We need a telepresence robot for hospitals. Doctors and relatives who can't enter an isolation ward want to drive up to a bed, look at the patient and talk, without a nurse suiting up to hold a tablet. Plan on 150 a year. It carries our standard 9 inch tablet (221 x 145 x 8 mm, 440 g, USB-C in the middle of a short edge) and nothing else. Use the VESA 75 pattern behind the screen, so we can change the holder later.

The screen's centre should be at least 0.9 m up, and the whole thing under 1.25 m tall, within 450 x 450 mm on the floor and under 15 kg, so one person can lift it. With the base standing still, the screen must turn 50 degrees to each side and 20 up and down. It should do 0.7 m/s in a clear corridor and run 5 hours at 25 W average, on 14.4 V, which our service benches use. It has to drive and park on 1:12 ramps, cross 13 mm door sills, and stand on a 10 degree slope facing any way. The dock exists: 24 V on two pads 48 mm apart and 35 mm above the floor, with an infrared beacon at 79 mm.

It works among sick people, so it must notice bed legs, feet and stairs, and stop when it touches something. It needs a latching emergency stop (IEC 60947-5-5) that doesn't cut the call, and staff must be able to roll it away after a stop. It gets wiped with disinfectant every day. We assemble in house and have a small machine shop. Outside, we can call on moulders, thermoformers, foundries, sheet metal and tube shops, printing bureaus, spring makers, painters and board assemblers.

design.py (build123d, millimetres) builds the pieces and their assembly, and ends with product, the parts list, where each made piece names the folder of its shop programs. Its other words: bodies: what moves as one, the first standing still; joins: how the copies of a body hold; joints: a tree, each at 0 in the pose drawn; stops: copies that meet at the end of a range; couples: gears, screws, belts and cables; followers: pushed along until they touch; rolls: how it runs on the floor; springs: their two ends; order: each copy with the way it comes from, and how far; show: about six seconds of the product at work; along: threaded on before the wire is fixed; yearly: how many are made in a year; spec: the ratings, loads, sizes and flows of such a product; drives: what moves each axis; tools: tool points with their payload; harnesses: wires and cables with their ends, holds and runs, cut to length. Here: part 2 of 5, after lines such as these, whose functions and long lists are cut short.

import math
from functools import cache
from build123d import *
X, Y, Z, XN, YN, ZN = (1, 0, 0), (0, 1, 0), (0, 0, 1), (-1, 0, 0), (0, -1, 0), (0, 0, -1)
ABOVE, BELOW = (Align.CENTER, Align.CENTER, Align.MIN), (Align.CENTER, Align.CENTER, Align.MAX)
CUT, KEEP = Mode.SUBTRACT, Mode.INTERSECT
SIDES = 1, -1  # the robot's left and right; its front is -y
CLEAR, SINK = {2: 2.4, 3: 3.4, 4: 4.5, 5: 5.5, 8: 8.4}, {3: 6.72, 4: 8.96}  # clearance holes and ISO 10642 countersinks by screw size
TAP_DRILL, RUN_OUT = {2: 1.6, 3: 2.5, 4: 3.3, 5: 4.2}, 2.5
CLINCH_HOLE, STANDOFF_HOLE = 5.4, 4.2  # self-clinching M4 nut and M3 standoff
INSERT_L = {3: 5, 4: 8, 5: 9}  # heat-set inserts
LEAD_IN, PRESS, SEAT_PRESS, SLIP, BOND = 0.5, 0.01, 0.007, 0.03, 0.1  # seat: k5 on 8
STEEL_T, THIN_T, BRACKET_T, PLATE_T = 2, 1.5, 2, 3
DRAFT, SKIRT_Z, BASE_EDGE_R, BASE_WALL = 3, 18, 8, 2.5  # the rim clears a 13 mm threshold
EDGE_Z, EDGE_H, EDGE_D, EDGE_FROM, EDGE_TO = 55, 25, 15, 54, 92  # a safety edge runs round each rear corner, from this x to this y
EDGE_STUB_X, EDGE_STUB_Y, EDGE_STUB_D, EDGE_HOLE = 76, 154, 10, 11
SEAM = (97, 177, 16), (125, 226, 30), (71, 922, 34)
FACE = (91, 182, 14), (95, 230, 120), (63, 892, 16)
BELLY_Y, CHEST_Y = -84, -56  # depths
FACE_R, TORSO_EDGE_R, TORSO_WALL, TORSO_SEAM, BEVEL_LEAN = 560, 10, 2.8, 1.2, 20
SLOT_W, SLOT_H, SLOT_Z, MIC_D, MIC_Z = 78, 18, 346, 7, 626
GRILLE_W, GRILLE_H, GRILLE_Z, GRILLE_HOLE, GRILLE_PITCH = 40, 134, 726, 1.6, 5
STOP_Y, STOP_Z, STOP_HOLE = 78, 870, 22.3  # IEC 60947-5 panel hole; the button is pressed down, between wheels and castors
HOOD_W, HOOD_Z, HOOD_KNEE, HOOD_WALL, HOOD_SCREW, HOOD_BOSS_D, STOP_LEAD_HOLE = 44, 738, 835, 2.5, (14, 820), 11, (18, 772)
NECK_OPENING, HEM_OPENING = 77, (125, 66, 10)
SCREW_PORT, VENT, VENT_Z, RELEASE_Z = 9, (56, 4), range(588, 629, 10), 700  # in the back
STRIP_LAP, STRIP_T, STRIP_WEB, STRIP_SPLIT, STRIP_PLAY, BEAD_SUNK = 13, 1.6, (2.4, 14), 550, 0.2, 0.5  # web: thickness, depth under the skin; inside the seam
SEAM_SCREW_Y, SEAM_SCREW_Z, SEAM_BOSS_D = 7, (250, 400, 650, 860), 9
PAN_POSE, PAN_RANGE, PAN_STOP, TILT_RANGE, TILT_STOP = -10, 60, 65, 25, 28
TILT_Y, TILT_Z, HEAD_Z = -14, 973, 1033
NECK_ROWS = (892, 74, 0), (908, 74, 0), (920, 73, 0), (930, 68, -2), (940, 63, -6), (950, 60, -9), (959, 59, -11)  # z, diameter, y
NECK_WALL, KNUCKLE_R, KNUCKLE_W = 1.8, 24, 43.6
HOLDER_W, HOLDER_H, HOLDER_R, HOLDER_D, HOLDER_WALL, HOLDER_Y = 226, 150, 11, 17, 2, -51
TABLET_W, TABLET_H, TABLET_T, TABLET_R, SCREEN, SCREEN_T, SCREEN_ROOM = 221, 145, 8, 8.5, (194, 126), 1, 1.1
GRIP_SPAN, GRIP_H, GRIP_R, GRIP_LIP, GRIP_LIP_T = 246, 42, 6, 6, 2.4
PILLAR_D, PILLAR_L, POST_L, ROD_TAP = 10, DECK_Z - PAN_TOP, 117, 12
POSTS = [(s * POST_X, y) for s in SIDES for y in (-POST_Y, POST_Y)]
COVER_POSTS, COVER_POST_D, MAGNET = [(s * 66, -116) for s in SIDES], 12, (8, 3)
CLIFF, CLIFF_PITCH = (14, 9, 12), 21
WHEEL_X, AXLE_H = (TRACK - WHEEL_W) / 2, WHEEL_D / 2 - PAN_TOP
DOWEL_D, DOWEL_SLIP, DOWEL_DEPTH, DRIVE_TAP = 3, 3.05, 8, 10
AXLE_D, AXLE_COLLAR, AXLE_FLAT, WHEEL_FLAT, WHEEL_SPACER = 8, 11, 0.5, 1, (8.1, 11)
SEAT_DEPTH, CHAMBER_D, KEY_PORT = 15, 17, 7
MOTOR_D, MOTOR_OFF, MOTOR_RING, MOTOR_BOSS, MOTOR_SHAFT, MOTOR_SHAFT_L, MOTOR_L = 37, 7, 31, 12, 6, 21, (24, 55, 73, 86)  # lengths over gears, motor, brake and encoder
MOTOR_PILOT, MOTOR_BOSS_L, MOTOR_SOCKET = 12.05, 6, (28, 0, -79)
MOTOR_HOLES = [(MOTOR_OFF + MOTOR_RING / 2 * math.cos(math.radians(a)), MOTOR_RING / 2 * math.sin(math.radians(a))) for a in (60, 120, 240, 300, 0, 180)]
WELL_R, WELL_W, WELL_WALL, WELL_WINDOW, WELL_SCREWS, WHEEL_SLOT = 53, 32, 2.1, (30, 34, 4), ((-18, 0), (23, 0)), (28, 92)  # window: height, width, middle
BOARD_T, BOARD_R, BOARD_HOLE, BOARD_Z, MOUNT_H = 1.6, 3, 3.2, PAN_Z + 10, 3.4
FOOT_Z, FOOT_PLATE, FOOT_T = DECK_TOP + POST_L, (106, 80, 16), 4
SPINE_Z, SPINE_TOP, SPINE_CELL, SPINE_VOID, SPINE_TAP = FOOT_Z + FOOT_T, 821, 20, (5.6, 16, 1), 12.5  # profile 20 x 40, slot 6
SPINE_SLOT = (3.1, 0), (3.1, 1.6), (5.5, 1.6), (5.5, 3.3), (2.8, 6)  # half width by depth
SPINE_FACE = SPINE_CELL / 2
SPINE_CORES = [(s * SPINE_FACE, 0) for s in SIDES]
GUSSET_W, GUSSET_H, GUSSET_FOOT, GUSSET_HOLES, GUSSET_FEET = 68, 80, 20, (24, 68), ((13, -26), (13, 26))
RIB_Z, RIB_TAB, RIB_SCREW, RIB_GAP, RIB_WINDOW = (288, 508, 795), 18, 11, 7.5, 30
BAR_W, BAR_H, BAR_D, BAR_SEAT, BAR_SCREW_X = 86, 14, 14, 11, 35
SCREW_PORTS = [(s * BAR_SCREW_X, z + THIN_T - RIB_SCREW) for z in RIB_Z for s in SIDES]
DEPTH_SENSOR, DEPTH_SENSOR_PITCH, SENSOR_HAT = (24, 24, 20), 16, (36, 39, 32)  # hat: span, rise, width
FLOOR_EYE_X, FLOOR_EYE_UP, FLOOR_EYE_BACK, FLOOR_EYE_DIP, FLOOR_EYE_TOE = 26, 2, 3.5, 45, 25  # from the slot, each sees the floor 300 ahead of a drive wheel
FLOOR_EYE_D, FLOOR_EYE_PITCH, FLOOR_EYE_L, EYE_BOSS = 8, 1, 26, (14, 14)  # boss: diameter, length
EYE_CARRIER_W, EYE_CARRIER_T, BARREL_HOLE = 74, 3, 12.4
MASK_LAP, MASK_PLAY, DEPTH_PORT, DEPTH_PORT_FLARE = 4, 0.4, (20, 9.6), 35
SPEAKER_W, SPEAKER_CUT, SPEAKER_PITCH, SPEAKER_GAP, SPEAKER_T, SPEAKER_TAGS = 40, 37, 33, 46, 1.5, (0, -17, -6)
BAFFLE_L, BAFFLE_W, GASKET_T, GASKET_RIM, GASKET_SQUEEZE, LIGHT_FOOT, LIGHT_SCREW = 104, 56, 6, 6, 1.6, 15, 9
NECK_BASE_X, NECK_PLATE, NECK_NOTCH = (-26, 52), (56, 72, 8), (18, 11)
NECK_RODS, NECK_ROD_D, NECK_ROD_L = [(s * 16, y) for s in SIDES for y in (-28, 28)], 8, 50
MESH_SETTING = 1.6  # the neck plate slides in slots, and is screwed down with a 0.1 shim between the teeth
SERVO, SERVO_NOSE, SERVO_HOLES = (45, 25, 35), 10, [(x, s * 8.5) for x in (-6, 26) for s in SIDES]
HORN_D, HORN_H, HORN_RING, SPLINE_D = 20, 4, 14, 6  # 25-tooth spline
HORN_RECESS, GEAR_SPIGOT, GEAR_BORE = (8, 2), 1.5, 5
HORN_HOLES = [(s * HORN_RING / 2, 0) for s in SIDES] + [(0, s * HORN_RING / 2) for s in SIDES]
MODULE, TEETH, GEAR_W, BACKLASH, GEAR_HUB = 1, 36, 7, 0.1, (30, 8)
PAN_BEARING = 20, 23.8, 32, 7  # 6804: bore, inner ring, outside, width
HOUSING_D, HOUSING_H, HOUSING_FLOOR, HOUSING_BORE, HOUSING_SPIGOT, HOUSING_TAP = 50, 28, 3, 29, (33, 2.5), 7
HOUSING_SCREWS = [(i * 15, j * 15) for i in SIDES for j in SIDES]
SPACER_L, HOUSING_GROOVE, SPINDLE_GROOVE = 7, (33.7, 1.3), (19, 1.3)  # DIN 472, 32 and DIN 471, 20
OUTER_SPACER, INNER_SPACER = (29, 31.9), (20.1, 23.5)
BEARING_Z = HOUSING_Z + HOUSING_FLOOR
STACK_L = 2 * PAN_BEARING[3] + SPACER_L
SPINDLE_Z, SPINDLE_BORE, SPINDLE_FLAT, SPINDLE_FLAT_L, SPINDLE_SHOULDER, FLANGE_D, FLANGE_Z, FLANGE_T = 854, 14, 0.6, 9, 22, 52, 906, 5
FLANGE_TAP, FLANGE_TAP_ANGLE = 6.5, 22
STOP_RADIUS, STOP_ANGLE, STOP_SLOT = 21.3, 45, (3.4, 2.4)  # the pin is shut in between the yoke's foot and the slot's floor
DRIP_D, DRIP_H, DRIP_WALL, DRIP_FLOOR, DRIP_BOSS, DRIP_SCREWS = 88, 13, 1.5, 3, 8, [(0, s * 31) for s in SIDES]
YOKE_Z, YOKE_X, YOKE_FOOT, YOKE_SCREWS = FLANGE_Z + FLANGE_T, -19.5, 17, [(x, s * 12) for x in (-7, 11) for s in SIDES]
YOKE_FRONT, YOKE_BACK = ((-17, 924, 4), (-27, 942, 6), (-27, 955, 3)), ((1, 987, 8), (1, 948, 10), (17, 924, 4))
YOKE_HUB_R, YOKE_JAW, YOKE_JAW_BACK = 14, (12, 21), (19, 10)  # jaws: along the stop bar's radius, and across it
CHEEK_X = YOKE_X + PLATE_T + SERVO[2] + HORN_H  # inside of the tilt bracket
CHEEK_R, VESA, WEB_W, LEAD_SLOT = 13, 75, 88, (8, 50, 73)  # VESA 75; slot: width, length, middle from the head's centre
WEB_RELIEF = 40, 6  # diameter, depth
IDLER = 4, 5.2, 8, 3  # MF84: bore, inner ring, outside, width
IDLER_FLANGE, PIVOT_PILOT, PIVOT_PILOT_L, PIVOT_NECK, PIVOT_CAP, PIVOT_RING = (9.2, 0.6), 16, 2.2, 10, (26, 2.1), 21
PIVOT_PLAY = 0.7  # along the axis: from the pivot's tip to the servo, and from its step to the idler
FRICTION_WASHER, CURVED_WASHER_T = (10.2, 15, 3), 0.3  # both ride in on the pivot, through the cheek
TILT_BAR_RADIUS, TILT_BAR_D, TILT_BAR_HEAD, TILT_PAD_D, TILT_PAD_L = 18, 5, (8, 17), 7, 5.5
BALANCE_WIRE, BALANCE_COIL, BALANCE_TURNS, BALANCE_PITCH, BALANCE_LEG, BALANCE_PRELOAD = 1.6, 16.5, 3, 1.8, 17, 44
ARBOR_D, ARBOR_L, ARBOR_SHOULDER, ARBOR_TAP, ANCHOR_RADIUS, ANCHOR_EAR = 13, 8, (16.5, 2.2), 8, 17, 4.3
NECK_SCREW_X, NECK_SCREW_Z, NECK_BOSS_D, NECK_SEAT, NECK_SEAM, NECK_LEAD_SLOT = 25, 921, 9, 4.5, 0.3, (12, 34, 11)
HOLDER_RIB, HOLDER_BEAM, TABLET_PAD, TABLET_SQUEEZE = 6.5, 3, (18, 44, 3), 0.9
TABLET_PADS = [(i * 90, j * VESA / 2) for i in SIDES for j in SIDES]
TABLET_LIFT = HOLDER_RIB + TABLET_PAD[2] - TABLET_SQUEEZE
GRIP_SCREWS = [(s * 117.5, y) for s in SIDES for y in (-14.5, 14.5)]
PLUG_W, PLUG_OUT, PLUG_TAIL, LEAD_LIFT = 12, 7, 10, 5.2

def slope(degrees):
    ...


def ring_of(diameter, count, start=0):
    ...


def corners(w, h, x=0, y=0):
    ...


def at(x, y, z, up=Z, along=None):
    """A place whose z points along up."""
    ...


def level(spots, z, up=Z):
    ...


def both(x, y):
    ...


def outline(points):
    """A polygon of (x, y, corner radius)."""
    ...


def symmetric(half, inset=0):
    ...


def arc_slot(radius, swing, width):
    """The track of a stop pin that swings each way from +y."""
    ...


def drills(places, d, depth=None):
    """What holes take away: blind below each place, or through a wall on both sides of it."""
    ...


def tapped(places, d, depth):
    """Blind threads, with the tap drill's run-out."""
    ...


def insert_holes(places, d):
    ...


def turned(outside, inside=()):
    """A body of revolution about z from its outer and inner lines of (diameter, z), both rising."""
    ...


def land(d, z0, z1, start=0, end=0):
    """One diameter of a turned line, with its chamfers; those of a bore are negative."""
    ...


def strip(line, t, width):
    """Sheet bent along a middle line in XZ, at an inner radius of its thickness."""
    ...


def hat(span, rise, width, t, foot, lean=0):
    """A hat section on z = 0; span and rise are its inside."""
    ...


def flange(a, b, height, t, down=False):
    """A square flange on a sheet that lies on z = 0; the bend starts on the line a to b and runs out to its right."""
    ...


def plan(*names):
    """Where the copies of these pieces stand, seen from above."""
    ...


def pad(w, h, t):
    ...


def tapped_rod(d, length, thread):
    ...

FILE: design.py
def well_skin(inset, depth=WELL_W):
    with BuildPart() as skin:
        add(turned([(2 * (WELL_R + WELL_WALL - inset + z * slope(DRAFT)), z) for z in (inset, depth)]))
        fillet(skin.edges().filter_by(GeomType.CIRCLE).sort_by(Axis.Z)[0], 2 * WELL_WALL - inset)
    return skin.part


@cache
def make_wheel_well():
    """A guard over the tyre, open toward the skirt; it leaves with the drive, which lifts 25 out of the pan's slot and draws out sideways."""
    with BuildPart() as well:
        add(well_skin(0))
        add(well_skin(WELL_WALL), mode=CUT)
        split(bisect_by=Plane.YZ.offset(0.5 - AXLE_H))
        with BuildSketch():
            with Locations((WELL_WINDOW[2], 0)):
                RectangleRounded(*WELL_WINDOW[:2], 3)
            with Locations(*WELL_SCREWS):
                Circle(CLEAR[3] / 2)
        extrude(amount=WELL_WALL, mode=CUT)
    return well.part


# ---------------------------------------------------------------- torso

LEAN = math.degrees(math.atan2(CHEST_Y - BELLY_Y, FACE[2][1] - FACE[0][1]))
FACE_OUT = tuple(Vector(0, -1, slope(LEAN)).normalized())
FACE_PLANE = Plane((0, BELLY_Y, FACE[0][1]), x_dir=X, z_dir=FACE_OUT)


def face_y(z, inset=TORSO_WALL):
    """The middle of the front shell's face at height z: its inside, or inset from its outside."""
    return BELLY_Y + inset + (z - FACE[0][1]) * slope(LEAN)


def face_barrel(inset):
    """The cylinder that crowns the torso's face."""
    with BuildPart() as barrel:
        with Locations(FACE_PLANE.offset(-FACE_R)):
            Cylinder(FACE_R - inset, 2 * SEAM[2][1], rotation=(90, 0, 0))
    return barrel.part


def torso_outline(half, inset):
    """Drawn in so far that the wall is even: least at the square hem, most at the sloping shoulder."""
    across = inset / math.cos(math.radians(BEVEL_LEAN))
    return Pos(0, inset - across) * symmetric(half, across)


@cache
def torso_walls(inset):
    with BuildPart() as walls:
        loft([Plane.XZ * torso_outline(SEAM, inset), FACE_PLANE.offset(1) * torso_outline([(x, z - FACE[0][1], r) for x, z, r in FACE], inset)], ruled=True)
    return walls.part


def on_flank(side, z):
    """A place on the outside of a shell, beside its seam."""
    hits = torso_walls(0).solid().find_intersection_points(Axis((0, -SEAM_SCREW_Y, z), X))
    spot, normal = max(hits, key=lambda hit: side * hit[0].X)
    return Plane(spot, x_dir=normal.cross(Vector(Z)), z_dir=normal).location


SEAM_SEATS = [on_flank(s, z) for s in SIDES[::-1] for z in SEAM_SCREW_Z]  # the robot's left ones first, once the shell is turned to the back


@cache
def torso_skin(inset):
    with BuildPart() as skin:
        add(torso_walls(inset))
        add(face_barrel(inset), mode=KEEP)
        fillet(skin.faces().sort_by(SortBy.AREA)[-2].edges(), TORSO_EDGE_R - inset)
    return skin.part


@cache
def torso_shell():
    """Front and rear come off one tool."""
    with BuildPart() as shell:
        add(torso_skin(0))
        add(torso_skin(TORSO_WALL), mode=CUT)
        split(bisect_by=Plane.XZ.offset(TORSO_SEAM / 2))
        add(drills([(0, 0, SEAM[2][1] + 1)], NECK_OPENING, 40), mode=CUT)
        with BuildSketch(Plane.XY.offset(SEAM[0][1])):
            RectangleRounded(*HEM_OPENING)
        extrude(amount=10, both=True, mode=CUT)
    return shell.part


def grille_holes():
    """Staggered rows that fill an upright oblong: (x, z)."""
    straight, pitch = (GRILLE_H - GRILLE_W) / 2, GRILLE_PITCH
    spots = [((i + j % 2 / 2) * pitch, j * pitch) for j in range(-GRILLE_H // pitch, GRILLE_H // pitch) for i in range(-GRILLE_W // pitch, GRILLE_W // pitch)]
    return [(x, GRILLE_Z + z) for x, z in spots if math.hypot(x, max(abs(z) - straight, 0)) < GRILLE_W / 2]


def make_front_shell():
    with BuildPart() as shell:
        add(torso_shell())
        with BuildSketch(Plane.XZ):
            with Locations((0, SLOT_Z)):
                SlotOverall(SLOT_W, SLOT_H)
            with Locations((0, MIC_Z)):
                Circle(MIC_D / 2)
            with Locations(*grille_holes()):
                Circle(GRILLE_HOLE / 2)
        extrude(amount=-BELLY_Y, mode=CUT)
    return shell.part


def make_rear_shell():
    with BuildPart() as shell:
        add(torso_shell())
        with BuildSketch(Plane.XZ):
            with Locations((0, STOP_LEAD_HOLE[1])):
                Circle(STOP_LEAD_HOLE[0] / 2)
            with Locations(*both(*HOOD_SCREW)):
                Circle(CLEAR[4] / 2)
            with Locations(*SCREW_PORTS):
                Circle(SCREW_PORT / 2)
            with Locations(*[(0, z) for z in VENT_Z]):
                SlotOverall(*VENT)
            with Locations((0, RELEASE_Z)):
                Circle(BARREL_HOLE / 2)
        extrude(amount=-BELLY_Y, mode=CUT)
        add(drills(SEAM_SEATS, CLEAR[3]), mode=CUT)
    return shell.part


def seam_strip(low, high, inboard):
    """Laps under both shells, whose edges butt on its bead; its web is notched onto the ribs' tips. Alike front and back, it serves either side."""
    web_t, web_depth = STRIP_WEB
    seats = [on_flank(1, z) * Pos(0, 0, -TORSO_WALL) for z in SEAM_SCREW_Z if low < z < high]
    with BuildPart() as piece:
        add(torso_walls(TORSO_WALL + BOND))
        add(torso_walls(TORSO_WALL + BOND + STRIP_T), mode=CUT)
        for outer, inner, width in (BEAD_SUNK, TORSO_WALL + STRIP_T, TORSO_SEAM - BOND), (TORSO_WALL + STRIP_T, web_depth, web_t):
            with BuildSketch(Plane.XZ):
                add(torso_outline(SEAM, outer))
                add(torso_outline(SEAM, inner), mode=CUT)
            extrude(amount=width / 2)
        with Locations((inboard, 0, low)):
            Box(SEAM[1][0], STRIP_LAP, high - low, align=(Align.MIN, Align.MAX, Align.MIN), mode=KEEP)
        with Locations(*[seat * Pos(0, 0, -STRIP_T / 2) for seat in seats]):
            Cylinder(SEAM_BOSS_D / 2, INSERT_L[3] + 2, align=BELOW)
        add(drills([seat * Pos(0, 0, -LEAD_IN) for seat in seats], 4), mode=CUT)
        with Locations(*[(rib_tip(z) + STRIP_PLAY, 0, z + THIN_T / 2) for z in RIB_Z]):
            Box(web_depth, 2 * web_t, THIN_T + 4 * STRIP_PLAY, align=(Align.MAX, Align.CENTER, Align.CENTER), mode=CUT)
        mirror(about=Plane.XZ)
    return piece.part


@cache
def make_lower_seam_strip():
    return seam_strip(SEAM[0][1], STRIP_SPLIT - STRIP_PLAY, HEM_OPENING[0] / 2 + 1)


@cache
def make_upper_seam_strip():
    return seam_strip(STRIP_SPLIT, SEAM[2][1], NECK_OPENING / 2 + STRIP_PLAY)


def on_back(x, z):
    """A place on the outside of the rear shell's crowned face."""
    return Rot(0, 0, 180) * at(0, face_y(z, 0), z, FACE_OUT) * Pos(0, 0, -FACE_R) * Rot(0, math.degrees(x / FACE_R), 0) * Pos(0, 0, FACE_R)


HOOD_SEATS = [on_back(x, z) for x, z in both(*HOOD_SCREW)]


def hood_skin(inset):
    r, rear = HOOD_W / 2 - inset, STOP_Y + HOOD_W / 2 - inset
    with BuildPart() as skin:
        with BuildSketch(Plane((0, STOP_Y - HOOD_W / 2, HOOD_Z))):
            SlotCenterToCenter(HOOD_W, 2 * r, rotation=90)
        extrude(amount=STOP_Z - inset - HOOD_Z)
        if not inset:
            fillet(skin.edges().group_by(Axis.Z)[-1], HOOD_WALL)
        with BuildSketch(Plane.YZ):
            Polygon((-face_y(HOOD_Z, inset), HOOD_Z), (rear + 1, HOOD_Z), (rear + 1, HOOD_KNEE), align=None)
        extrude(amount=HOOD_W, both=True, mode=CUT)
    return skin.part


def make_stop_hood():
    """Stands on the back, and turns the stop button upward."""
    with BuildPart() as room:
        add(hood_skin(HOOD_WALL))
        with Locations(*HOOD_SEATS):
            Box(HOOD_BOSS_D + 1, HOOD_BOSS_D, 2 * (INSERT_L[4] + 4), mode=CUT)
    with BuildPart() as hood:
        add(hood_skin(0))
        add(room.part, mode=CUT)
        add(Rot(0, 0, 180) * face_barrel(0), mode=CUT)
        split(bisect_by=Plane.XY.offset(HOOD_Z + 4))
        add(drills([(0, STOP_Y, STOP_Z)], STOP_HOLE), mode=CUT)
        add(insert_holes([seat * at(0, 0, -0.1, ZN) for seat in HOOD_SEATS], 4), mode=CUT)
    return hood.part


def shell_bar():
    """Bonded across a shell's face; its back, which meets a rib, lies on y = 0."""
    with BuildPart() as bar:
        with BuildSketch(Plane.XZ):
            RectangleRounded(BAR_W, BAR_H, 3)
        extrude(amount=2 * BAR_D)
        add(Pos(0, -face_y(MIC_Z) - BAR_D, -MIC_Z) * face_barrel(TORSO_WALL + BOND), mode=KEEP)
    return bar.part


@cache
def make_front_bar():
    with BuildPart() as bar:
        add(shell_bar())
        add(insert_holes([at(s * BAR_SCREW_X, 0, 0, Y) for s in SIDES], 4), mode=CUT)
    return bar.part


@cache
def make_rear_bar():
    with BuildPart() as bar:
        add(shell_bar())
        add(drills([at(s * BAR_SCREW_X, 0, 0, Y) for s in SIDES], CLEAR[4], BAR_D), mode=CUT)
        add(drills([at(s * BAR_SCREW_X, -BAR_SEAT, 0, Y) for s in SIDES], SCREW_PORT, BAR_D), mode=CUT)
    return bar.part


def rib_tip(z):
    (hip_x, hip_z, _), (top_x, top_z, _) = SEAM[1:]
    return hip_x + (top_x - hip_x) * (z - hip_z) / (top_z - hip_z) - TORSO_WALL - RIB_GAP


def rib(z):
    """A bulkhead with a tab up to the front bar, one down to the rear bar, and one against the spine; its tips carry the seam strips."""
    tip, high, low, bend = rib_tip(z), RIB_SCREW, THIN_T - RIB_SCREW, 2 * THIN_T
    front, rear, half = face_y(z + high) + BAR_D, -face_y(z + low) - BAR_D, BAR_W / 2
    with BuildPart() as plate:
        with BuildSketch():
            add(symmetric([(0.75 * tip, front + bend, 5), *[(tip, s * STRIP_LAP / 2, 10) for s in SIDES[::-1]], (0.75 * tip, rear - bend, 5)]))
            add(symmetric([(SPINE_CELL + 0.5, -SPINE_FACE - bend, 0), (SPINE_CELL + 0.5, RIB_WINDOW, 6)]), mode=CUT)
            with GridLocations(tip + SPINE_CELL, 0, 2, 1):
                Circle((tip - SPINE_CELL) / 3, mode=CUT)
        extrude(amount=THIN_T)
        add(flange((-half, front + bend), (half, front + bend), RIB_TAB, THIN_T))
        add(flange((half, rear - bend), (-half, rear - bend), RIB_TAB, THIN_T, down=True))
        add(flange((SPINE_CELL - 2, -SPINE_FACE - bend), (2 - SPINE_CELL, -SPINE_FACE - bend), RIB_TAB, THIN_T))
        add(drills([at(s * x, y, high, Y) for s in SIDES for x, y in ((BAR_SCREW_X, front), (SPINE_FACE, -SPINE_FACE))], CLEAR[4]), mode=CUT)
        add(drills([at(s * SPINE_FACE, front, high, Y) for s in SIDES], KEY_PORT), mode=CUT)
        add(drills([at(s * BAR_SCREW_X, rear, low, Y) for s in SIDES], CLINCH_HOLE), mode=CUT)
    return plate.part


def make_lower_rib():
    return rib(RIB_Z[0])


def make_middle_rib():
    return rib(RIB_Z[1])


def make_upper_rib():
    return rib(RIB_Z[2])


def make_foot_plate():
    with BuildPart() as plate:
        with BuildSketch():
            RectangleRounded(*FOOT_PLATE)
            for d, spots in (CLEAR[5], POSTS + SPINE_CORES), (CLINCH_HOLE, plan("Gusset nut")):
                with Locations(*spots):
                    Circle(d / 2, mode=CUT)
        extrude(amount=FOOT_T)
    return plate.part


def spine_section():
    slot = symmetric([(x, depth, 0) for x, depth in SPINE_SLOT])
    mouths = [Location((x, -s * SPINE_FACE), 90 - 90 * s) for x, _ in SPINE_CORES for s in SIDES] + [Location((s * SPINE_CELL, 0), 90 * s) for s in SIDES]
    with BuildSketch() as section:
        RectangleRounded(2 * SPINE_CELL, SPINE_CELL, 1.5)
        with Locations(*mouths):
            add(slot, mode=CUT)
        RectangleRounded(*SPINE_VOID, mode=CUT)
        with Locations(*SPINE_CORES):
            Circle(TAP_DRILL[5] / 2, mode=CUT)
    return section.sketch


def make_spine():
    length = SPINE_TOP - SPINE_Z
    with BuildPart() as spine:
        extrude(spine_section(), amount=length)
        add(drills([at(x, y, z, up) for x, y in SPINE_CORES for z, up in ((0, ZN), (length, Z))], 5, SPINE_TAP), mode=CUT)
        for d, seats in SPINE_TAPS.items():  # across the slots' floors: these set the height of all that the spine carries
            add(drills([Pos(0, 0, -SPINE_Z) * seat for seat in seats], d, SPINE_CELL), mode=CUT)
    return spine.part


@cache
def make_gusset():
    """Its back, which meets the spine, lies on x = 0."""
    t = BRACKET_T
    with BuildPart() as gusset:
        add(strip([(t / 2, GUSSET_H), (t / 2, t / 2), (GUSSET_FOOT, t / 2)], t, GUSSET_W))
        fillet(gusset.edges().filter_by(Axis.Z).group_by(Axis.X)[-1], 3)
        extrude(Plane.YZ * symmetric([(GUSSET_W / 2, 0, 0), (GUSSET_W / 2, 14, 5), (SPINE_FACE, GUSSET_H, 5)]), amount=GUSSET_FOOT, mode=KEEP)
        add(drills([at(0, 0, z, X) for z in GUSSET_HOLES] + [at(x, y, 0) for x, y in GUSSET_FEET], CLEAR[4]), mode=CUT)
    return gusset.part


def hat_feet(span):
    """A light bracket takes one screw in each slot of the spine."""
    return [(s * (span / 2 + LIGHT_SCREW), s * SPINE_FACE) for s in SIDES]


def make_sensor_bracket():
    span, rise, width = SENSOR_HAT
    with BuildPart() as bracket:
        add(hat(span, rise, width, THIN_T, LIGHT_FOOT))
        add(drills(hat_feet(span), CLEAR[4]), mode=CUT)
        add(drills([(0, s * DEPTH_SENSOR_PITCH / 2, rise) for s in SIDES], CLEAR[3]), mode=CUT)
    return bracket.part


def floor_eye(side):
    """The face of a floor sensor in one end of the slot; it looks down and outward, and z runs back along it."""
    z = SLOT_Z + FLOOR_EYE_UP
    face = Pos(side * FLOOR_EYE_X, face_y(z, FLOOR_EYE_BACK + FLOOR_EYE_X**2 / (2 * FACE_R)), z)
    return face * Rot(0, 0, side * FLOOR_EYE_TOE) * Rot(FLOOR_EYE_DIP - 90, 0, 0)


EYE_CARRIER = Pos(0, -SPINE_FACE - SENSOR_HAT[1] - THIN_T, SLOT_Z)
FLOOR_EYES = [floor_eye(s) for s in SIDES]
EYE_SEATS, EYE_TAP = [EYE_CARRIER.inverse() * eye * Pos(0, 0, EYE_BOSS[1]) for eye in FLOOR_EYES], EYE_BOSS[1] + 2 * FLOOR_EYE_PITCH


def make_sensor_carrier():
    """Clamped behind the depth sensor, its back on y = 0. Its matt black mask fills the slot, and gives each sensor an open port of its own, without a pane."""
    t, (width, height, depth), home = EYE_CARRIER_T, DEPTH_SENSOR, EYE_CARRIER.inverse()
    forward = Align.CENTER, Align.MAX, Align.CENTER
    with BuildPart() as mask:
        with BuildSketch(Plane.XZ.offset(depth)):
            SlotOverall(SLOT_W - 2 * MASK_PLAY, SLOT_H - 2 * MASK_PLAY)
        extrude(amount=depth)
        add(home * face_barrel(0), mode=KEEP)
        Box(width + 2 * MASK_PLAY, t + depth + MASK_PLAY / 2, 2 * height, align=forward, mode=CUT)
    with BuildPart() as carrier:
        Box(EYE_CARRIER_W, depth, height, align=forward)
        with Locations((0, -t, 0)):
            Box(EYE_CARRIER_W - 2 * t, depth, height, align=forward, mode=CUT)
        with BuildSketch(Plane.XZ.offset(depth)):
            RectangleRounded(SLOT_W + 2 * MASK_LAP, SLOT_H + 2 * MASK_LAP, MASK_LAP)
        extrude(amount=depth)
        with Locations(*EYE_SEATS):
            Cylinder(EYE_BOSS[0] / 2, EYE_TAP, align=BELOW)
        add(home * face_barrel(TORSO_WALL + MASK_PLAY), mode=KEEP)
        with Locations((0, -t, 0)):
            Box(width + 2 * MASK_PLAY, 2 * depth, 2 * height, align=forward, mode=CUT)
        add(mask.part)
        with BuildSketch(Plane.XZ.offset(t + depth)):
            SlotOverall(*DEPTH_PORT)
        extrude(amount=2 * t, taper=-DEPTH_PORT_FLARE, mode=CUT)
        add(drills(EYE_SEATS, FLOOR_EYE_D - FLOOR_EYE_PITCH, 2 * EYE_TAP), mode=CUT)  # printed at the core size, then tapped M8 x 1
        add(drills([at(s * DEPTH_SENSOR_PITCH / 2, 0, 0, Y) for s in SIDES], CLEAR[3]), mode=CUT)
    return carrier.part


BAFFLE_RISE = -face_y(GRILLE_Z) - SPINE_FACE - GASKET_T + GASKET_SQUEEZE
BAFFLE_FACE = Pos(0, 0, BAFFLE_RISE) * Rot(0, LEAN, 0)
SPEAKERS = [BAFFLE_FACE * Pos(s * SPEAKER_GAP / 2, 0) for s in SIDES]
SPEAKER_SCREWS = [p * Pos(x, y) for p in SPEAKERS for x, y in corners(SPEAKER_PITCH, SPEAKER_PITCH)]


def make_speaker_baffle():
    with BuildPart() as baffle:
        add(hat(BAFFLE_L, BAFFLE_RISE - THIN_T, BAFFLE_W, THIN_T, LIGHT_FOOT, LEAN))
        add(drills(hat_feet(BAFFLE_L), CLEAR[4]), mode=CUT)
        add(drills(SPEAKERS, SPEAKER_CUT), mode=CUT)
        add(drills(SPEAKER_SCREWS, CLEAR[3]), mode=CUT)
    return baffle.part


def make_speaker_gasket():
    length, width = SPEAKER_GAP + SPEAKER_W + 2, SPEAKER_W + 2
    with BuildPart() as gasket:
        with BuildSketch():
            RectangleRounded(length + 2 * GASKET_RIM, width + 2 * GASKET_RIM, GASKET_RIM + 2)
            RectangleRounded(length, width, 2, mode=CUT)
        extrude(amount=GASKET_T)
    return gasket.part


# ---------------------------------------------------------------- pan joint

def make_neck_base():
    (x0, x1), (_, depth, r) = NECK_BASE_X, NECK_PLATE
    with BuildPart() as plate:
        with BuildSketch():
            with Locations(((x0 + x1) / 2, 0)):
                RectangleRounded(x1 - x0, depth, r)
            with Locations((0, depth / 2)):
                SlotOverall(depth - 2 * NECK_NOTCH[1], NECK_NOTCH[0], rotation=90, mode=CUT)  # cable way
            for d, spots in (CLEAR[5], SPINE_CORES), (CLEAR[4], NECK_RODS), (CLEAR[3], plan("Pan servo screw")):
                with Locations(*spots):
                    Circle(d / 2, mode=CUT)
        extrude(amount=PLATE_T)
    return plate.part


@cache
def make_neck_standoff():
    return tapped_rod(NECK_ROD_D, NECK_ROD_L, 4)


def make_neck_plate():
    with BuildPart() as plate:
        with BuildSketch():
            RectangleRounded(*NECK_PLATE)
            for d, spots in (HOUSING_SPIGOT[0] + 0.2, [(0, 0)]), (CLEAR[3], HOUSING_SCREWS), (3, DRIP_SCREWS):
                with Locations(*spots):
                    Circle(d / 2, mode=CUT)
            with Locations(*NECK_RODS):
                SlotCenterToCenter(MESH_SETTING, CLEAR[4], mode=CUT)
        extrude(amount=PLATE_T)
    return plate.part


def make_drip_tray():
    """A ring trough under the gap round the neck, which keeps disinfectant off the pan drive; it passes over the spindle's flange."""
    bore = FLANGE_D + 1
    with BuildPart() as tray:
        add(turned(land(DRIP_D, DRIP_FLOOR, DRIP_H), land(bore, DRIP_FLOOR, DRIP_H)))
        add(Pos(0, 0, DRIP_FLOOR + DRIP_WALL) * make_ring(bore + 2 * DRIP_WALL, DRIP_D - 2 * DRIP_WALL, DRIP_H), mode=CUT)
        with Locations(*DRIP_SCREWS):
            Cylinder(DRIP_BOSS / 2, DRIP_H, align=ABOVE)
            Hole(CLEAR[3] / 2)
    return tray.part


HOUSING_LINE = [*land(HOUSING_SPIGOT[0], -HOUSING_SPIGOT[1], 0, LEAD_IN), *land(HOUSING_D, 0, HOUSING_H, 0, LEAD_IN)]
HOUSING_INSIDE = [*land(HOUSING_BORE, -HOUSING_SPIGOT[1], HOUSING_FLOOR), *land(PAN_BEARING[2], HOUSING_FLOOR, HOUSING_H, 0, -LEAD_IN)]


def pan_stop_slot():
    return Rot(0, 0, STOP_ANGLE - 90) * arc_slot(STOP_RADIUS, PAN_STOP, STOP_SLOT[0])


def make_pan_housing():
    with BuildPart() as housing:
        add(turned(HOUSING_LINE, HOUSING_INSIDE))
        with Locations((0, 0, HOUSING_FLOOR + STACK_L)):
            Cylinder(HOUSING_GROOVE[0] / 2, HOUSING_GROOVE[1], align=ABOVE, mode=CUT)
        add(tapped([at(x, y, 0, ZN) for x, y in HOUSING_SCREWS], 3, HOUSING_TAP), mode=CUT)
        extrude(Pos(0, 0, HOUSING_H) * pan_stop_slot(), amount=STOP_SLOT[1], dir=ZN, mode=CUT)
    return housing.part


SPINDLE_FOOT, SPINDLE_TOP = SPINDLE_Z - BEARING_Z, YOKE_Z - BEARING_Z  # from the underside of the lower bearing
SPINDLE_LINE = [*land(PAN_BEARING[0] - SLIP, SPINDLE_FOOT, -3, LEAD_IN), *land(PAN_BEARING[0] + PRESS, -2.5, STACK_L),
                *land(SPINDLE_SHOULDER, STACK_L, SPINDLE_TOP - FLANGE_T), *land(FLANGE_D, SPINDLE_TOP - FLANGE_T, SPINDLE_TOP, 0, LEAD_IN)]
FLANGE_TAPS = [Rot(0, 0, s * FLANGE_TAP_ANGLE) * at(0, FLANGE_D / 2, FLANGE_Z + FLANGE_T / 2, Y) for s in SIDES]  # for the neck cover
SPINDLE_INSIDE = land(SPINDLE_BORE, SPINDLE_FOOT, SPINDLE_TOP, -1, -1)
STOP_PIN = ring_of(2 * STOP_RADIUS, 1, STOP_ANGLE)[0]


def make_pan_spindle():
    with BuildPart() as spindle:
        add(turned(SPINDLE_LINE, SPINDLE_INSIDE))
        add(at(0, 0, 0, ZN) * make_ring(SPINDLE_GROOVE[0], FLANGE_D, SPINDLE_GROOVE[1]), mode=CUT)
        with Locations((0, SPINDLE_FLAT - PAN_BEARING[0], SPINDLE_FOOT)):
            Box(PAN_BEARING[0], PAN_BEARING[0], SPINDLE_FLAT_L, align=ABOVE, mode=CUT)
        add(drills([(x, y, SPINDLE_TOP) for x, y in YOKE_SCREWS], 3, FLANGE_T), mode=CUT)
        add(tapped([Pos(0, 0, -BEARING_Z) * place for place in FLANGE_TAPS], 3, FLANGE_TAP), mode=CUT)
        add(drills([(*STOP_PIN, SPINDLE_TOP)], DOWEL_D, FLANGE_T), mode=CUT)
    return spindle.part


def make_outer_spacer():
    return make_ring(*OUTER_SPACER, SPACER_L)


def make_inner_spacer():
    return make_ring(*INNER_SPACER, SPACER_L)


@cache
def tooth_gaps():
    """The gaps of a 20 degree involute wheel with a tooth on +x."""
    pitch = MODULE * TEETH / 2
    base, root, tip = pitch * math.cos(math.radians(20)), pitch - 1.25 * MODULE, pitch + 1.2 * MODULE

    def involute(r):
        return math.tan(a := math.acos(min(base / r, 1))) - a

    def flank(r, side):
        a = math.pi / TEETH + side * (math.pi / (2 * TEETH) + BACKLASH / (2 * pitch) + involute(r) - involute(pitch))
        return r * math.cos(a), r * math.sin(a)

    with BuildSketch() as gap:
        with BuildLine():
            for s in SIDES:
                ThreePointArc(flank(root, s), flank(pitch, s), flank(tip, s))
            for r in root, tip:
                Line(flank(r, 1), flank(r, -1))
        make_face()
    with BuildSketch() as gaps:
        with PolarLocations(0, TEETH):
            add(gap.sketch)
    return gaps.sketch


GEAR_D = MODULE * (TEETH + 2)
SPINDLE_GEAR_LINE = [*land(GEAR_HUB[0], -GEAR_HUB[1], 0, LEAD_IN), *land(GEAR_D, 0, GEAR_W)]
SPINDLE_GEAR_BORE = land(PAN_BEARING[0], -GEAR_HUB[1], GEAR_W, 0, -LEAD_IN)


def make_spindle_gear():
    with BuildPart() as gear:
        add(turned(SPINDLE_GEAR_LINE, SPINDLE_GEAR_BORE))
        extrude(tooth_gaps(), amount=GEAR_W, dir=Z, mode=CUT)
        add(drills([at(0, -GEAR_HUB[0] / 2, -GEAR_HUB[1] / 2, YN)], 4, GEAR_HUB[0] / 2), mode=CUT)
    return gear.part


SERVO_GEAR_LINE = [*land(HORN_RECESS[0] - SLIP, -GEAR_SPIGOT, 0, 0.3), *land(GEAR_D, 0, GEAR_W)]


def make_servo_gear():
    """Its spigot centres it in the horn."""
    with BuildPart() as gear:
        add(turned(SERVO_GEAR_LINE, land(GEAR_BORE, -GEAR_SPIGOT, GEAR_W)))
        extrude(tooth_gaps(), amount=GEAR_W, dir=Z, mode=CUT)
        add(drills([(x, y, GEAR_W) for x, y in HORN_HOLES], CLEAR[3], GEAR_W), mode=CUT)
    return gear.part


# ---------------------------------------------------------------- tilt joint and head

def jaw_corner(side, along, across, radius):
    """A corner of the yoke's upper or lower jaw, measured from where the stop bar ends its swing."""
    corner = Vector(-along, side * across).rotate(Axis.Z, -side * TILT_STOP)
    return TILT_Y + corner.X, TILT_Z + corner.Y, radius


def make_yoke():
    """Stands on the spindle's flange, about the pan axis; the stop bar swings between its two jaws."""
    t, axis, (root, tip), face = PLATE_T, TILT_Z - YOKE_Z, YOKE_JAW, TILT_PAD_D / 2
    jaws = jaw_corner(-1, tip, face, 1), jaw_corner(-1, root, face, 0), jaw_corner(1, root, face, 0), jaw_corner(1, tip, face, 1), jaw_corner(1, *YOKE_JAW_BACK, 4)
    with BuildPart() as yoke:
        add(strip([(YOKE_X + t / 2, 3 * t), (YOKE_X + t / 2, t / 2), (YOKE_FOOT, t / 2)], t, 2 * YOKE_FOOT))
        fillet(yoke.edges().filter_by(Axis.Z).group_by(Axis.X)[-1], 4)
        with BuildSketch(Plane.YZ.offset(YOKE_X)):
            add(outline([(-YOKE_FOOT, 3 * t, 0), *[(y, z - YOKE_Z, r) for y, z, r in (*YOKE_FRONT, *jaws, *YOKE_BACK)], (YOKE_FOOT, 3 * t, 0)]))
            with Locations((TILT_Y, axis)):
                Circle(YOKE_HUB_R)
                with Locations((ANCHOR_RADIUS / 2, 0)):
                    SlotCenterToCenter(ANCHOR_RADIUS, 2 * ANCHOR_EAR)
        extrude(amount=t)
        add(drills([(0, 0)], SPINDLE_BORE + 2), mode=CUT)
        add(drills(YOKE_SCREWS, CLEAR[3]), mode=CUT)
        add(drills([at(YOKE_X, TILT_Y, axis, XN)], IDLER[2]), mode=CUT)
        add(drills([at(YOKE_X, TILT_Y + ANCHOR_RADIUS, axis, XN)], DOWEL_D), mode=CUT)
        with Locations(*[at(YOKE_X, TILT_Y + across, axis - down, XN) for down, across in SERVO_HOLES]):
            CounterSinkHole(CLEAR[3] / 2, SINK[3] / 2, t, counter_sink_angle=90)
    return yoke.part

def make_tilt_bracket():
    """About the tilt axis, with z toward the screen and y up."""
    t, web, centre = PLATE_T, TILT_Y - HOLDER_Y, HEAD_Z - TILT_Z
    cheek = CHEEK_X + t / 2
    with BuildPart() as bracket:
        add(strip([(-cheek, -CHEEK_R), (-cheek, web - t / 2), (cheek, web - t / 2), (cheek, -CHEEK_R)], t, 2 * CHEEK_R))
        fillet(bracket.edges().filter_by(Axis.X).group_by(Axis.Z)[0], CHEEK_R - 0.5)
        with BuildSketch(Plane.XY.offset(web - t)):
            add(symmetric([(CHEEK_X - t, CHEEK_R, 0), (CHEEK_X - t, centre - WEB_W / 2, 1), (WEB_W / 2, centre - WEB_W / 2, 6), (WEB_W / 2, centre + WEB_W / 2, 6)]))
            with Locations(*corners(VESA, VESA, 0, centre)):
                Circle(CLEAR[4] / 2, mode=CUT)
        extrude(amount=t)
        add(drills([at(cheek, y, z, X) for y, z in HORN_HOLES], CLEAR[3]), mode=CUT)
        add(drills([at(-cheek, 0, 0, X)], PIVOT_PILOT), mode=CUT)
        add(drills([at(-cheek, s * PIVOT_RING / 2, 0, X) for s in SIDES], 2), mode=CUT)
        for s, d in zip(SIDES, (CLEAR[3], TILT_BAR_HEAD[0])):
            add(drills([at(s * cheek, 0, TILT_BAR_RADIUS, X)], d), mode=CUT)
        add(drills([(0, WEB_RELIEF[1] - CHEEK_R - WEB_RELIEF[0] / 2, web)], WEB_RELIEF[0]), mode=CUT)  # clears the neck when the head nods
    return bracket.part


TILT_BAR_LINE = [*land(TILT_BAR_HEAD[0] - SLIP, -TILT_BAR_HEAD[1], 0, 1, 0.3), *land(TILT_BAR_D, 0, 2 * CHEEK_X, 0, LEAD_IN)]


def make_tilt_stop_bar():
    """Goes in through the right cheek; the balance spring lifts the head by its thick end."""
    with BuildPart() as bar:
        add(turned(TILT_BAR_LINE))
        add(tapped([(0, 0, 2 * CHEEK_X)], 3, ROD_TAP), mode=CUT)
    return bar.part


PIVOT_REACH = CHEEK_X + PLATE_T + YOKE_X  # from the cap to the yoke's outside
PIVOT_STEP, ARBOR_FROM = IDLER_FLANGE[1] + PIVOT_PLAY - PIVOT_REACH, PIVOT_CAP[1] + ARBOR_SHOULDER[1]
ARBOR_END = ARBOR_FROM + ARBOR_L
TILT_PIVOT_LINE = [*land(IDLER[0], PIVOT_PLAY - PIVOT_REACH - PLATE_T, PIVOT_STEP, 0.3), *land(PIVOT_NECK, PIVOT_STEP, -PIVOT_PILOT_L, 0.3),
                   *land(PIVOT_PILOT - SLIP, -PIVOT_PILOT_L, 0, 0.3), (PIVOT_CAP[0], 0)]
ARBOR_LINE = [PIVOT_CAP, *land(ARBOR_SHOULDER[0], PIVOT_CAP[1], ARBOR_FROM), *land(ARBOR_D, ARBOR_FROM, ARBOR_END, 0, LEAD_IN)]


def make_tilt_pivot():
    """Its pilot carries the head and its arbor the balance spring; two screws keep it in."""
    with BuildPart() as pivot:
        add(turned(TILT_PIVOT_LINE + ARBOR_LINE))
        add(drills(ring_of(PIVOT_RING, 2, 90), CLEAR[2]), mode=CUT)
        add(tapped([(0, 0, ARBOR_END)], 4, ARBOR_TAP), mode=CUT)
    return pivot.part


# how steeply each leg runs down from the coil, to lie under the anchor pin and under the stop bar
BALANCE_LEGS = [math.degrees(math.asin((BALANCE_COIL + BALANCE_WIRE + d) / (2 * radius))) for d, radius in ((DOWEL_D, ANCHOR_RADIUS), (TILT_BAR_HEAD[0], TILT_BAR_RADIUS))]
BALANCE_WRAP = 360 * BALANCE_TURNS + sum(BALANCE_LEGS)
BALANCE_L = BALANCE_PITCH * BALANCE_WRAP / 360 + BALANCE_PITCH
BALANCE_ROOTS = [Rot(0, 0, s * angle) * at(0, BALANCE_COIL / 2, z, (-s, 0, 0))
                 for s, angle, z in zip(SIDES, BALANCE_LEGS, (BALANCE_PITCH / 2, BALANCE_L - BALANCE_PITCH / 2))]


def make_balance_spring():
    """A torsion spring with the head upright: x points to the screen, y up."""
    with BuildPart() as spring:
        add(make_ring(BALANCE_COIL - BALANCE_WIRE, BALANCE_COIL + BALANCE_WIRE, BALANCE_L))  # its coils
        with Locations(*BALANCE_ROOTS):
            Cylinder(BALANCE_WIRE / 2 - PRESS, BALANCE_LEG, align=ABOVE)
    return spring.part


def neck_skin(inset):
    """A waisted column that leans forward to a knuckle between the cheeks of the tilt bracket."""
    shoulder = TILT_Z - (CHEEK_R + 1 + inset) / math.cos(math.radians(TILT_STOP))
    with BuildPart() as skin:
        for z, d, y in NECK_ROWS:
            with BuildSketch(Plane((0, y, z))):
                Circle(d / 2 - inset)
        loft()
        if inset:
            split(bisect_by=Plane.XY.offset(NECK_ROWS[-1][0] - inset), keep=Keep.BOTTOM)
        with Locations(Pos(0, TILT_Y, shoulder) * Rot(TILT_STOP, 0, 0)):  # the cheeks sweep over the shoulders
            with GridLocations(KNUCKLE_W - 2 * inset + 30, 0, 2, 1):
                Box(30, 100, 30, align=ABOVE, mode=CUT)
        with BuildSketch(Plane.YZ):
            with Locations((TILT_Y, TILT_Z)):
                Circle(KNUCKLE_R - inset)
        knuckle = extrude(amount=KNUCKLE_W / 2 - inset, both=True, mode=Mode.PRIVATE).solid()
        add(knuckle if inset else knuckle.fillet(NECK_WALL, knuckle.edges().filter_by(GeomType.CIRCLE)))
    return skin.part


NECK_SPLIT = Plane((0, 0, FLANGE_Z), x_dir=X, z_dir=(0, TILT_Z - FLANGE_Z, -TILT_Y))  # through the flange and the tilt axis
NECK_BOSSES = [NECK_SPLIT.location * Pos(s * NECK_SCREW_X, FLANGE_Z - NECK_SCREW_Z) for s in SIDES]


@cache
def neck_cover():
    """Both halves as one; a stepped seat inside closes round the spindle's flange."""
    with BuildPart() as room:
        add(neck_skin(NECK_WALL))
        add(Pos(0, 0, FLANGE_Z - 2) * make_ring(FLANGE_D, 2 * FLANGE_D, FLANGE_T + 4), mode=CUT)
        add(Pos(0, 0, YOKE_Z) * make_ring(FLANGE_D - 2, 2 * FLANGE_D, 2), mode=CUT)
        with Locations(*NECK_BOSSES):
            Cylinder(NECK_BOSS_D / 2, 2 * FLANGE_D, mode=CUT)
    with BuildPart() as cover:
        add(neck_skin(0))
        add(room.part, mode=CUT)
        add(drills([at(s * KNUCKLE_W / 2, TILT_Y, TILT_Z, X) for s in SIDES], HORN_D + 2), mode=CUT)
        extrude(at(0, TILT_Y, TILT_Z, X, Z) * arc_slot(TILT_BAR_RADIUS, TILT_STOP + 3, TILT_PAD_D + 1), amount=CHEEK_X, both=True, mode=CUT)
        with BuildSketch(Plane((0, TILT_Y + NECK_LEAD_SLOT[2], NECK_ROWS[-1][0] - 2 * NECK_WALL))):  # for the tablet's lead
            SlotOverall(NECK_LEAD_SLOT[1], NECK_LEAD_SLOT[0], rotation=90)
        extrude(amount=2 * KNUCKLE_R, mode=CUT)
    return cover.part


def make_neck_front():
    with BuildPart() as half:
        add(neck_cover())
        split(bisect_by=NECK_SPLIT.offset(-NECK_SEAM / 2), keep=Keep.BOTTOM)
        add(insert_holes([p * Pos(0, 0, -NECK_SEAM / 2) for p in NECK_BOSSES], 3), mode=CUT)
    return half.part


def make_neck_rear():
    with BuildPart() as half:
        add(neck_cover())
        split(bisect_by=NECK_SPLIT.offset(NECK_SEAM / 2), keep=Keep.TOP)
        add(drills(NECK_BOSSES + FLANGE_TAPS, CLEAR[3]), mode=CUT)
        with BuildSketch(Plane((0, TILT_Y + ANCHOR_RADIUS / 2, TILT_Z), x_dir=Y, z_dir=XN)):  # for the anchor pin
            SlotCenterToCenter(ANCHOR_RADIUS, DOWEL_D + 1)
        extrude(amount=CHEEK_X, mode=CUT)
        add(drills([p * at(0, 0, NECK_SEAT, ZN) for p in NECK_BOSSES + FLANGE_TAPS], 6.2, FLANGE_D), mode=CUT)
    return half.part


def make_tablet_holder():
    """A ribbed tray with an ear for each grip; its back lies on z = 0."""
    w, h = HOLDER_W - 2 * HOLDER_WALL, HOLDER_H - 2 * HOLDER_WALL
    with BuildPart() as holder:
        with BuildSketch():
            RectangleRounded(HOLDER_W, HOLDER_H, HOLDER_R)
        extrude(amount=HOLDER_D)
        fillet(holder.edges().group_by(Axis.Z)[0], 5)
        offset(amount=-HOLDER_WALL, openings=holder.faces().sort_by(Axis.Z)[-1])
        with Locations((0, 0, HOLDER_WALL)):
            Box(GRIP_SPAN, GRIP_H + 0.6, HOLDER_D, align=ABOVE, mode=CUT)
        with BuildSketch(Plane.XY.offset(HOLDER_WALL)):
            RectangleRounded(GRIP_SPAN, GRIP_H, GRIP_R)
            Rectangle(WEB_W + 1, 2 * GRIP_H, mode=CUT)
        extrude(amount=-HOLDER_WALL - HOLDER_BEAM)
        with BuildSketch(Plane.XY.offset(HOLDER_WALL)):
            with GridLocations(0, VESA, 1, 2):
                Rectangle(w, HOLDER_WALL)
            with Locations(*corners(VESA, VESA)):
                Circle(6)
            with Locations(*corners(VESA, (h + VESA) / 2)):
                Rectangle(HOLDER_WALL, (h - VESA) / 2)
            with Locations(*TABLET_PADS):
                with GridLocations(TABLET_PAD[0] / 2 - 1, 0, 3, 1):
                    Rectangle(HOLDER_WALL, TABLET_PAD[1])
        extrude(amount=HOLDER_RIB - HOLDER_WALL)
        with Locations(*corners(VESA, VESA)):
            Cylinder(5, INSERT_L[4], align=ABOVE)
            Hole(2.5)
        with BuildSketch():
            with Locations((LEAD_SLOT[2], 0)):
                SlotOverall(LEAD_SLOT[1], LEAD_SLOT[0])
        extrude(amount=HOLDER_D, both=True, mode=CUT)
        add(drills(GRIP_SCREWS, CLEAR[3]), mode=CUT)
    return holder.part


@cache
def make_tablet_pad():
    return pad(*TABLET_PAD)


@cache
def make_side_grip():
    """Its lip draws the tablet onto the pads, and its hollow hides the plug. In the holder's frame."""
    inner, front = TABLET_W / 2 + 0.3, TABLET_LIFT + TABLET_T
    with BuildPart() as grip:
        extrude(Pos(0, 0, HOLDER_WALL) * outline([(x, s * GRIP_H / 2, r) for x, s, r in ((inner - GRIP_LIP, -1, 3), (GRIP_SPAN / 2, -1, GRIP_R), (GRIP_SPAN / 2, 1, GRIP_R), (inner - GRIP_LIP, 1, 3))]),
                amount=front + GRIP_LIP_T - HOLDER_WALL)
        fillet(grip.edges().group_by(Axis.Z)[-1], 1.2)
        Box(2 * inner, 2 * GRIP_H, front, align=ABOVE, mode=CUT)
        Box(2 * (inner + PLUG_OUT + 0.5), PLUG_W + 2, front, align=ABOVE, mode=CUT)
        add(insert_holes([at(x, y, HOLDER_WALL, ZN) for x, y in GRIP_SCREWS[:2]], 3), mode=CUT)
    return grip.part


# ---------------------------------------------------------------- standard parts

@cache
def make_ring(bore, outside, height):
    with BuildPart() as ring:
        Cylinder(outside / 2, height, align=ABOVE)
        Hole(bore / 2)
    return ring.part


def keyed(line, key):
    """A screw from its turned line, with a hexagon socket in its top."""
    with BuildPart() as screw:
        add(turned(line))
        with BuildSketch(Plane.XY.offset(line[-1][1])):
            RegularPolygon(key / 2, 6, major_radius=False)
        extrude(amount=-key / 2, mode=CUT)
    return screw.part


@cache
def make_button_screw(d, length):  # ISO 7380
    return keyed([*land(d, -length, 0, 0.12 * d), (1.9 * d, 0), (1.9 * d, 0.1 * d), (1.55 * d, 0.35 * d), (0.9 * d, 0.55 * d)], 0.62 * d)


@cache
def make_cap_screw(d, length, head):  # ISO 4762
    return keyed([*land(d, -length, 0, 0.12 * d), *land(head, 0, d, 0, 0.1 * d)], 0.8 * d)


@cache
def make_countersunk_screw(d, length):  # ISO 10642
    return keyed([*land(d, -length, -0.62 * d, 0.1 * d), (2.24 * d, 0)], 0.65 * d)


@cache
def make_set_screw(d, length):  # ISO 4026
    return keyed(land(d, -length, 0, 0.12 * d), d / 2)


@cache
def make_tapping_screw(d, length):  # ISO 14585
    return keyed([(0.2 * d, -length), *land(d, 0.8 * d - length, 0), *land(1.9 * d, 0, 0.83 * d, 0, 0.32 * d)], 0.7 * d)


@cache
def make_stud_standoff(flats, length, stud):  # M3, male and female
    with BuildPart() as standoff:
        with BuildSketch():
            RegularPolygon(flats / 2, 6, major_radius=False)
        extrude(amount=length)
        add(turned(land(3, -stud, 0, 0.3)))
        add(drills([(0, 0, length)], 3, stud), mode=CUT)
    return standoff.part


@cache
def make_dowel(length):  # ISO 2338 and ISO 8734, m6
    return turned(land(DOWEL_D + PRESS, 0, length, 0.3, 0.3))


def make_spring_pin(length, wall, slot):  # ISO 8752, as fitted; its slot lies in the line of the load
    with BuildPart() as pin:
        add(turned(land(DOWEL_D, 0, length, wall / 2, wall / 2), land(DOWEL_D - 2 * wall, 0, length)))
        Box(slot, DOWEL_D, length, align=(Align.CENTER, Align.MAX, Align.MIN), mode=CUT)
    return pin.part


@cache
def make_nut(d, flats, height):
    with BuildPart() as nut:
        with BuildSketch():
            RegularPolygon(flats / 2, 6, major_radius=False)
            Circle(d / 2, mode=CUT)
        extrude(amount=height)
    return nut.part


@cache
def make_lock_nut(d, flats, height):  # ISO 10511
    with BuildPart() as nut:
        add(make_nut(d, flats, height))
        add(make_ring(d, 0.87 * flats, height + 0.15 * d + 1.2))
    return nut.part


@cache
def make_clinch_nut():
    return turned([*land(CLINCH_HOLE, -0.9, 0), *land(7.9, 0, 2)], land(4, -0.9, 2))


@cache
def make_insert(d):
    return turned(land(d + 1, -INSERT_L[d], 0), land(d, -INSERT_L[d], 0))


@cache
def make_hammer_nut(d):  # slot 6; the shoulders lie on z = 0, the slot runs along x
    with BuildPart() as nut:
        Box(5.8, 10, 3.1, align=BELOW)
        chamfer(nut.edges().filter_by(Axis.X).group_by(Axis.Z)[0], 1)
        Cylinder(2.9, 1.3, align=ABOVE)
        Hole(d / 2)
    return nut.part


@cache
def make_circlip(bore, outside, t, gap):
    with BuildPart() as clip:
        add(make_ring(bore, outside, t))
        Box(outside, gap, 3 * t, align=(Align.MIN, Align.CENTER, Align.CENTER), mode=CUT)
    return clip.part


@cache
def make_bore_circlip(groove, t, beam, lug, hole, gap):  # DIN 472, as fitted
    r = groove / 2
    turn = math.degrees(math.asin((gap / 2 + hole) / (r - lug + hole)))
    lugs = [Rot(0, 0, s * turn) for s in SIDES]
    with BuildPart() as clip:
        with BuildSketch():
            Circle(r + beam)
            with Locations((0, -0.2 * beam)):
                Circle(r - 0.8 * beam, mode=CUT)
            with Locations(*[place * Pos(0, -r) for place in lugs]):
                Rectangle(2 * hole, 2 * lug)
            Circle(r, mode=KEEP)
            Rectangle(gap, groove, align=(Align.CENTER, Align.MAX), mode=CUT)
            with Locations(*[place * Pos(0, lug - hole - r) for place in lugs]):
                Circle(hole / 2, mode=CUT)
        extrude(amount=t)
    return clip.part


def make_inner_ring(bearing):
    return make_ring(bearing[0], bearing[1], bearing[3])


@cache
def make_outer_ring(bearing):
    return turned(land(bearing[2], 0, bearing[3], 0.3, 0.3), land(bearing[1] + 0.1, 0, bearing[3]))


def make_curved_washer():
    """At its working height, between the friction washer and the pivot's pilot."""
    (bore, outside, friction_t), t = FRICTION_WASHER, CURVED_WASHER_T
    bow, half = PIVOT_REACH - PIVOT_PILOT_L - friction_t - t, outside / 2 + 0.1
    with BuildPart() as washer:
        with BuildSketch(Plane.XZ):
            with BuildLine():
                ThreePointArc((-half, t / 2), (0, bow + t / 2), (half, t / 2))
            trace(line_width=t)
        extrude(amount=outside, both=True)
        add(make_ring(bore, outside, friction_t), mode=KEEP)
    return washer.part


def make_idler_outer():
    (_, inner, outside, width), (flange_d, flange_t) = IDLER, IDLER_FLANGE
    return turned([*land(outside + PRESS, 0, width - flange_t, 0.2), *land(flange_d, width - flange_t, width)], land(inner + 0.1, 0, width))


@cache
def make_magnet():
    return turned(land(MAGNET[0], 0, MAGNET[1], 0.2, 0.2))


@cache
def make_tie_mount():  # the cable runs along x
    with BuildPart() as mount:
        Box(12.5, 12.5, 1, align=ABOVE)
        Box(7, 5, MOUNT_H, align=ABOVE)
        with Locations((0, 0, 1)):
            Box(3.4, 5, 1.4, align=ABOVE, mode=CUT)
    return mount.part


# ---------------------------------------------------------------- bought units

CLIFF_SOCKET, SCANNER_SOCKET, DEPTH_SOCKET = at(0, 0, CLIFF[2]), at(-6, 12, 0, ZN), at(-DEPTH_SENSOR[1] / 2, 0, 10, XN)
SERVO_SOCKETS = [at(27, s * SERVO[1] / 2, 29, (0, s, 0)) for s in SIDES]
EDGE_SOCKETS = level(both(EDGE_STUB_X, EDGE_STUB_Y), EDGE_Z, YN)


def socket_room(places, series, pins):
    """The shroud's inside of a JST header."""
    pitch, ends, width, depth = {"SH": (1, 1.2, 3, 2.6), "PH": (2, 2, 4.7, 4.6), "XH": (2.5, 2.5, 5.9, 5.1), "EH": (2.5, 2.2, 4, 4.6)}[series]
    with BuildPart() as room:
        with Locations(*places):
            Box(pitch * pins + ends, width, depth, align=BELOW)
    return room.part


@cache
def make_gearmotor():
    gears, can, brake, back = MOTOR_L
    with BuildPart() as motor:
        add(Pos(MOTOR_OFF, 0) * turned([*land(MOTOR_D - 2, -back, -brake, 2), *land(MOTOR_D - 1, -brake, -can), *land(MOTOR_D - 2.5, -can, -gears), *land(MOTOR_D, -gears, 0)]))
        Cylinder(MOTOR_BOSS / 2, MOTOR_BOSS_L, align=ABOVE)
        Cylinder(MOTOR_SHAFT / 2 + SLIP, 12, mode=CUT)
        add(drills(MOTOR_HOLES, 3, 5), mode=CUT)
        with Locations(at(*MOTOR_SOCKET, X)):
            Box(24, 7.4, 9, align=BELOW)
        add(socket_room([at(*MOTOR_SOCKET, X)], "XH", 8), mode=CUT)
    return motor.part


@cache
def make_motor_shaft():
    with BuildPart() as shaft:
        add(turned(land(MOTOR_SHAFT, -5.9, MOTOR_SHAFT_L, 0, LEAD_IN)))
        with Locations((MOTOR_SHAFT - AXLE_FLAT, 0, MOTOR_SHAFT_L)):
            Box(MOTOR_SHAFT, MOTOR_SHAFT, 12, align=BELOW, mode=CUT)
    return shaft.part
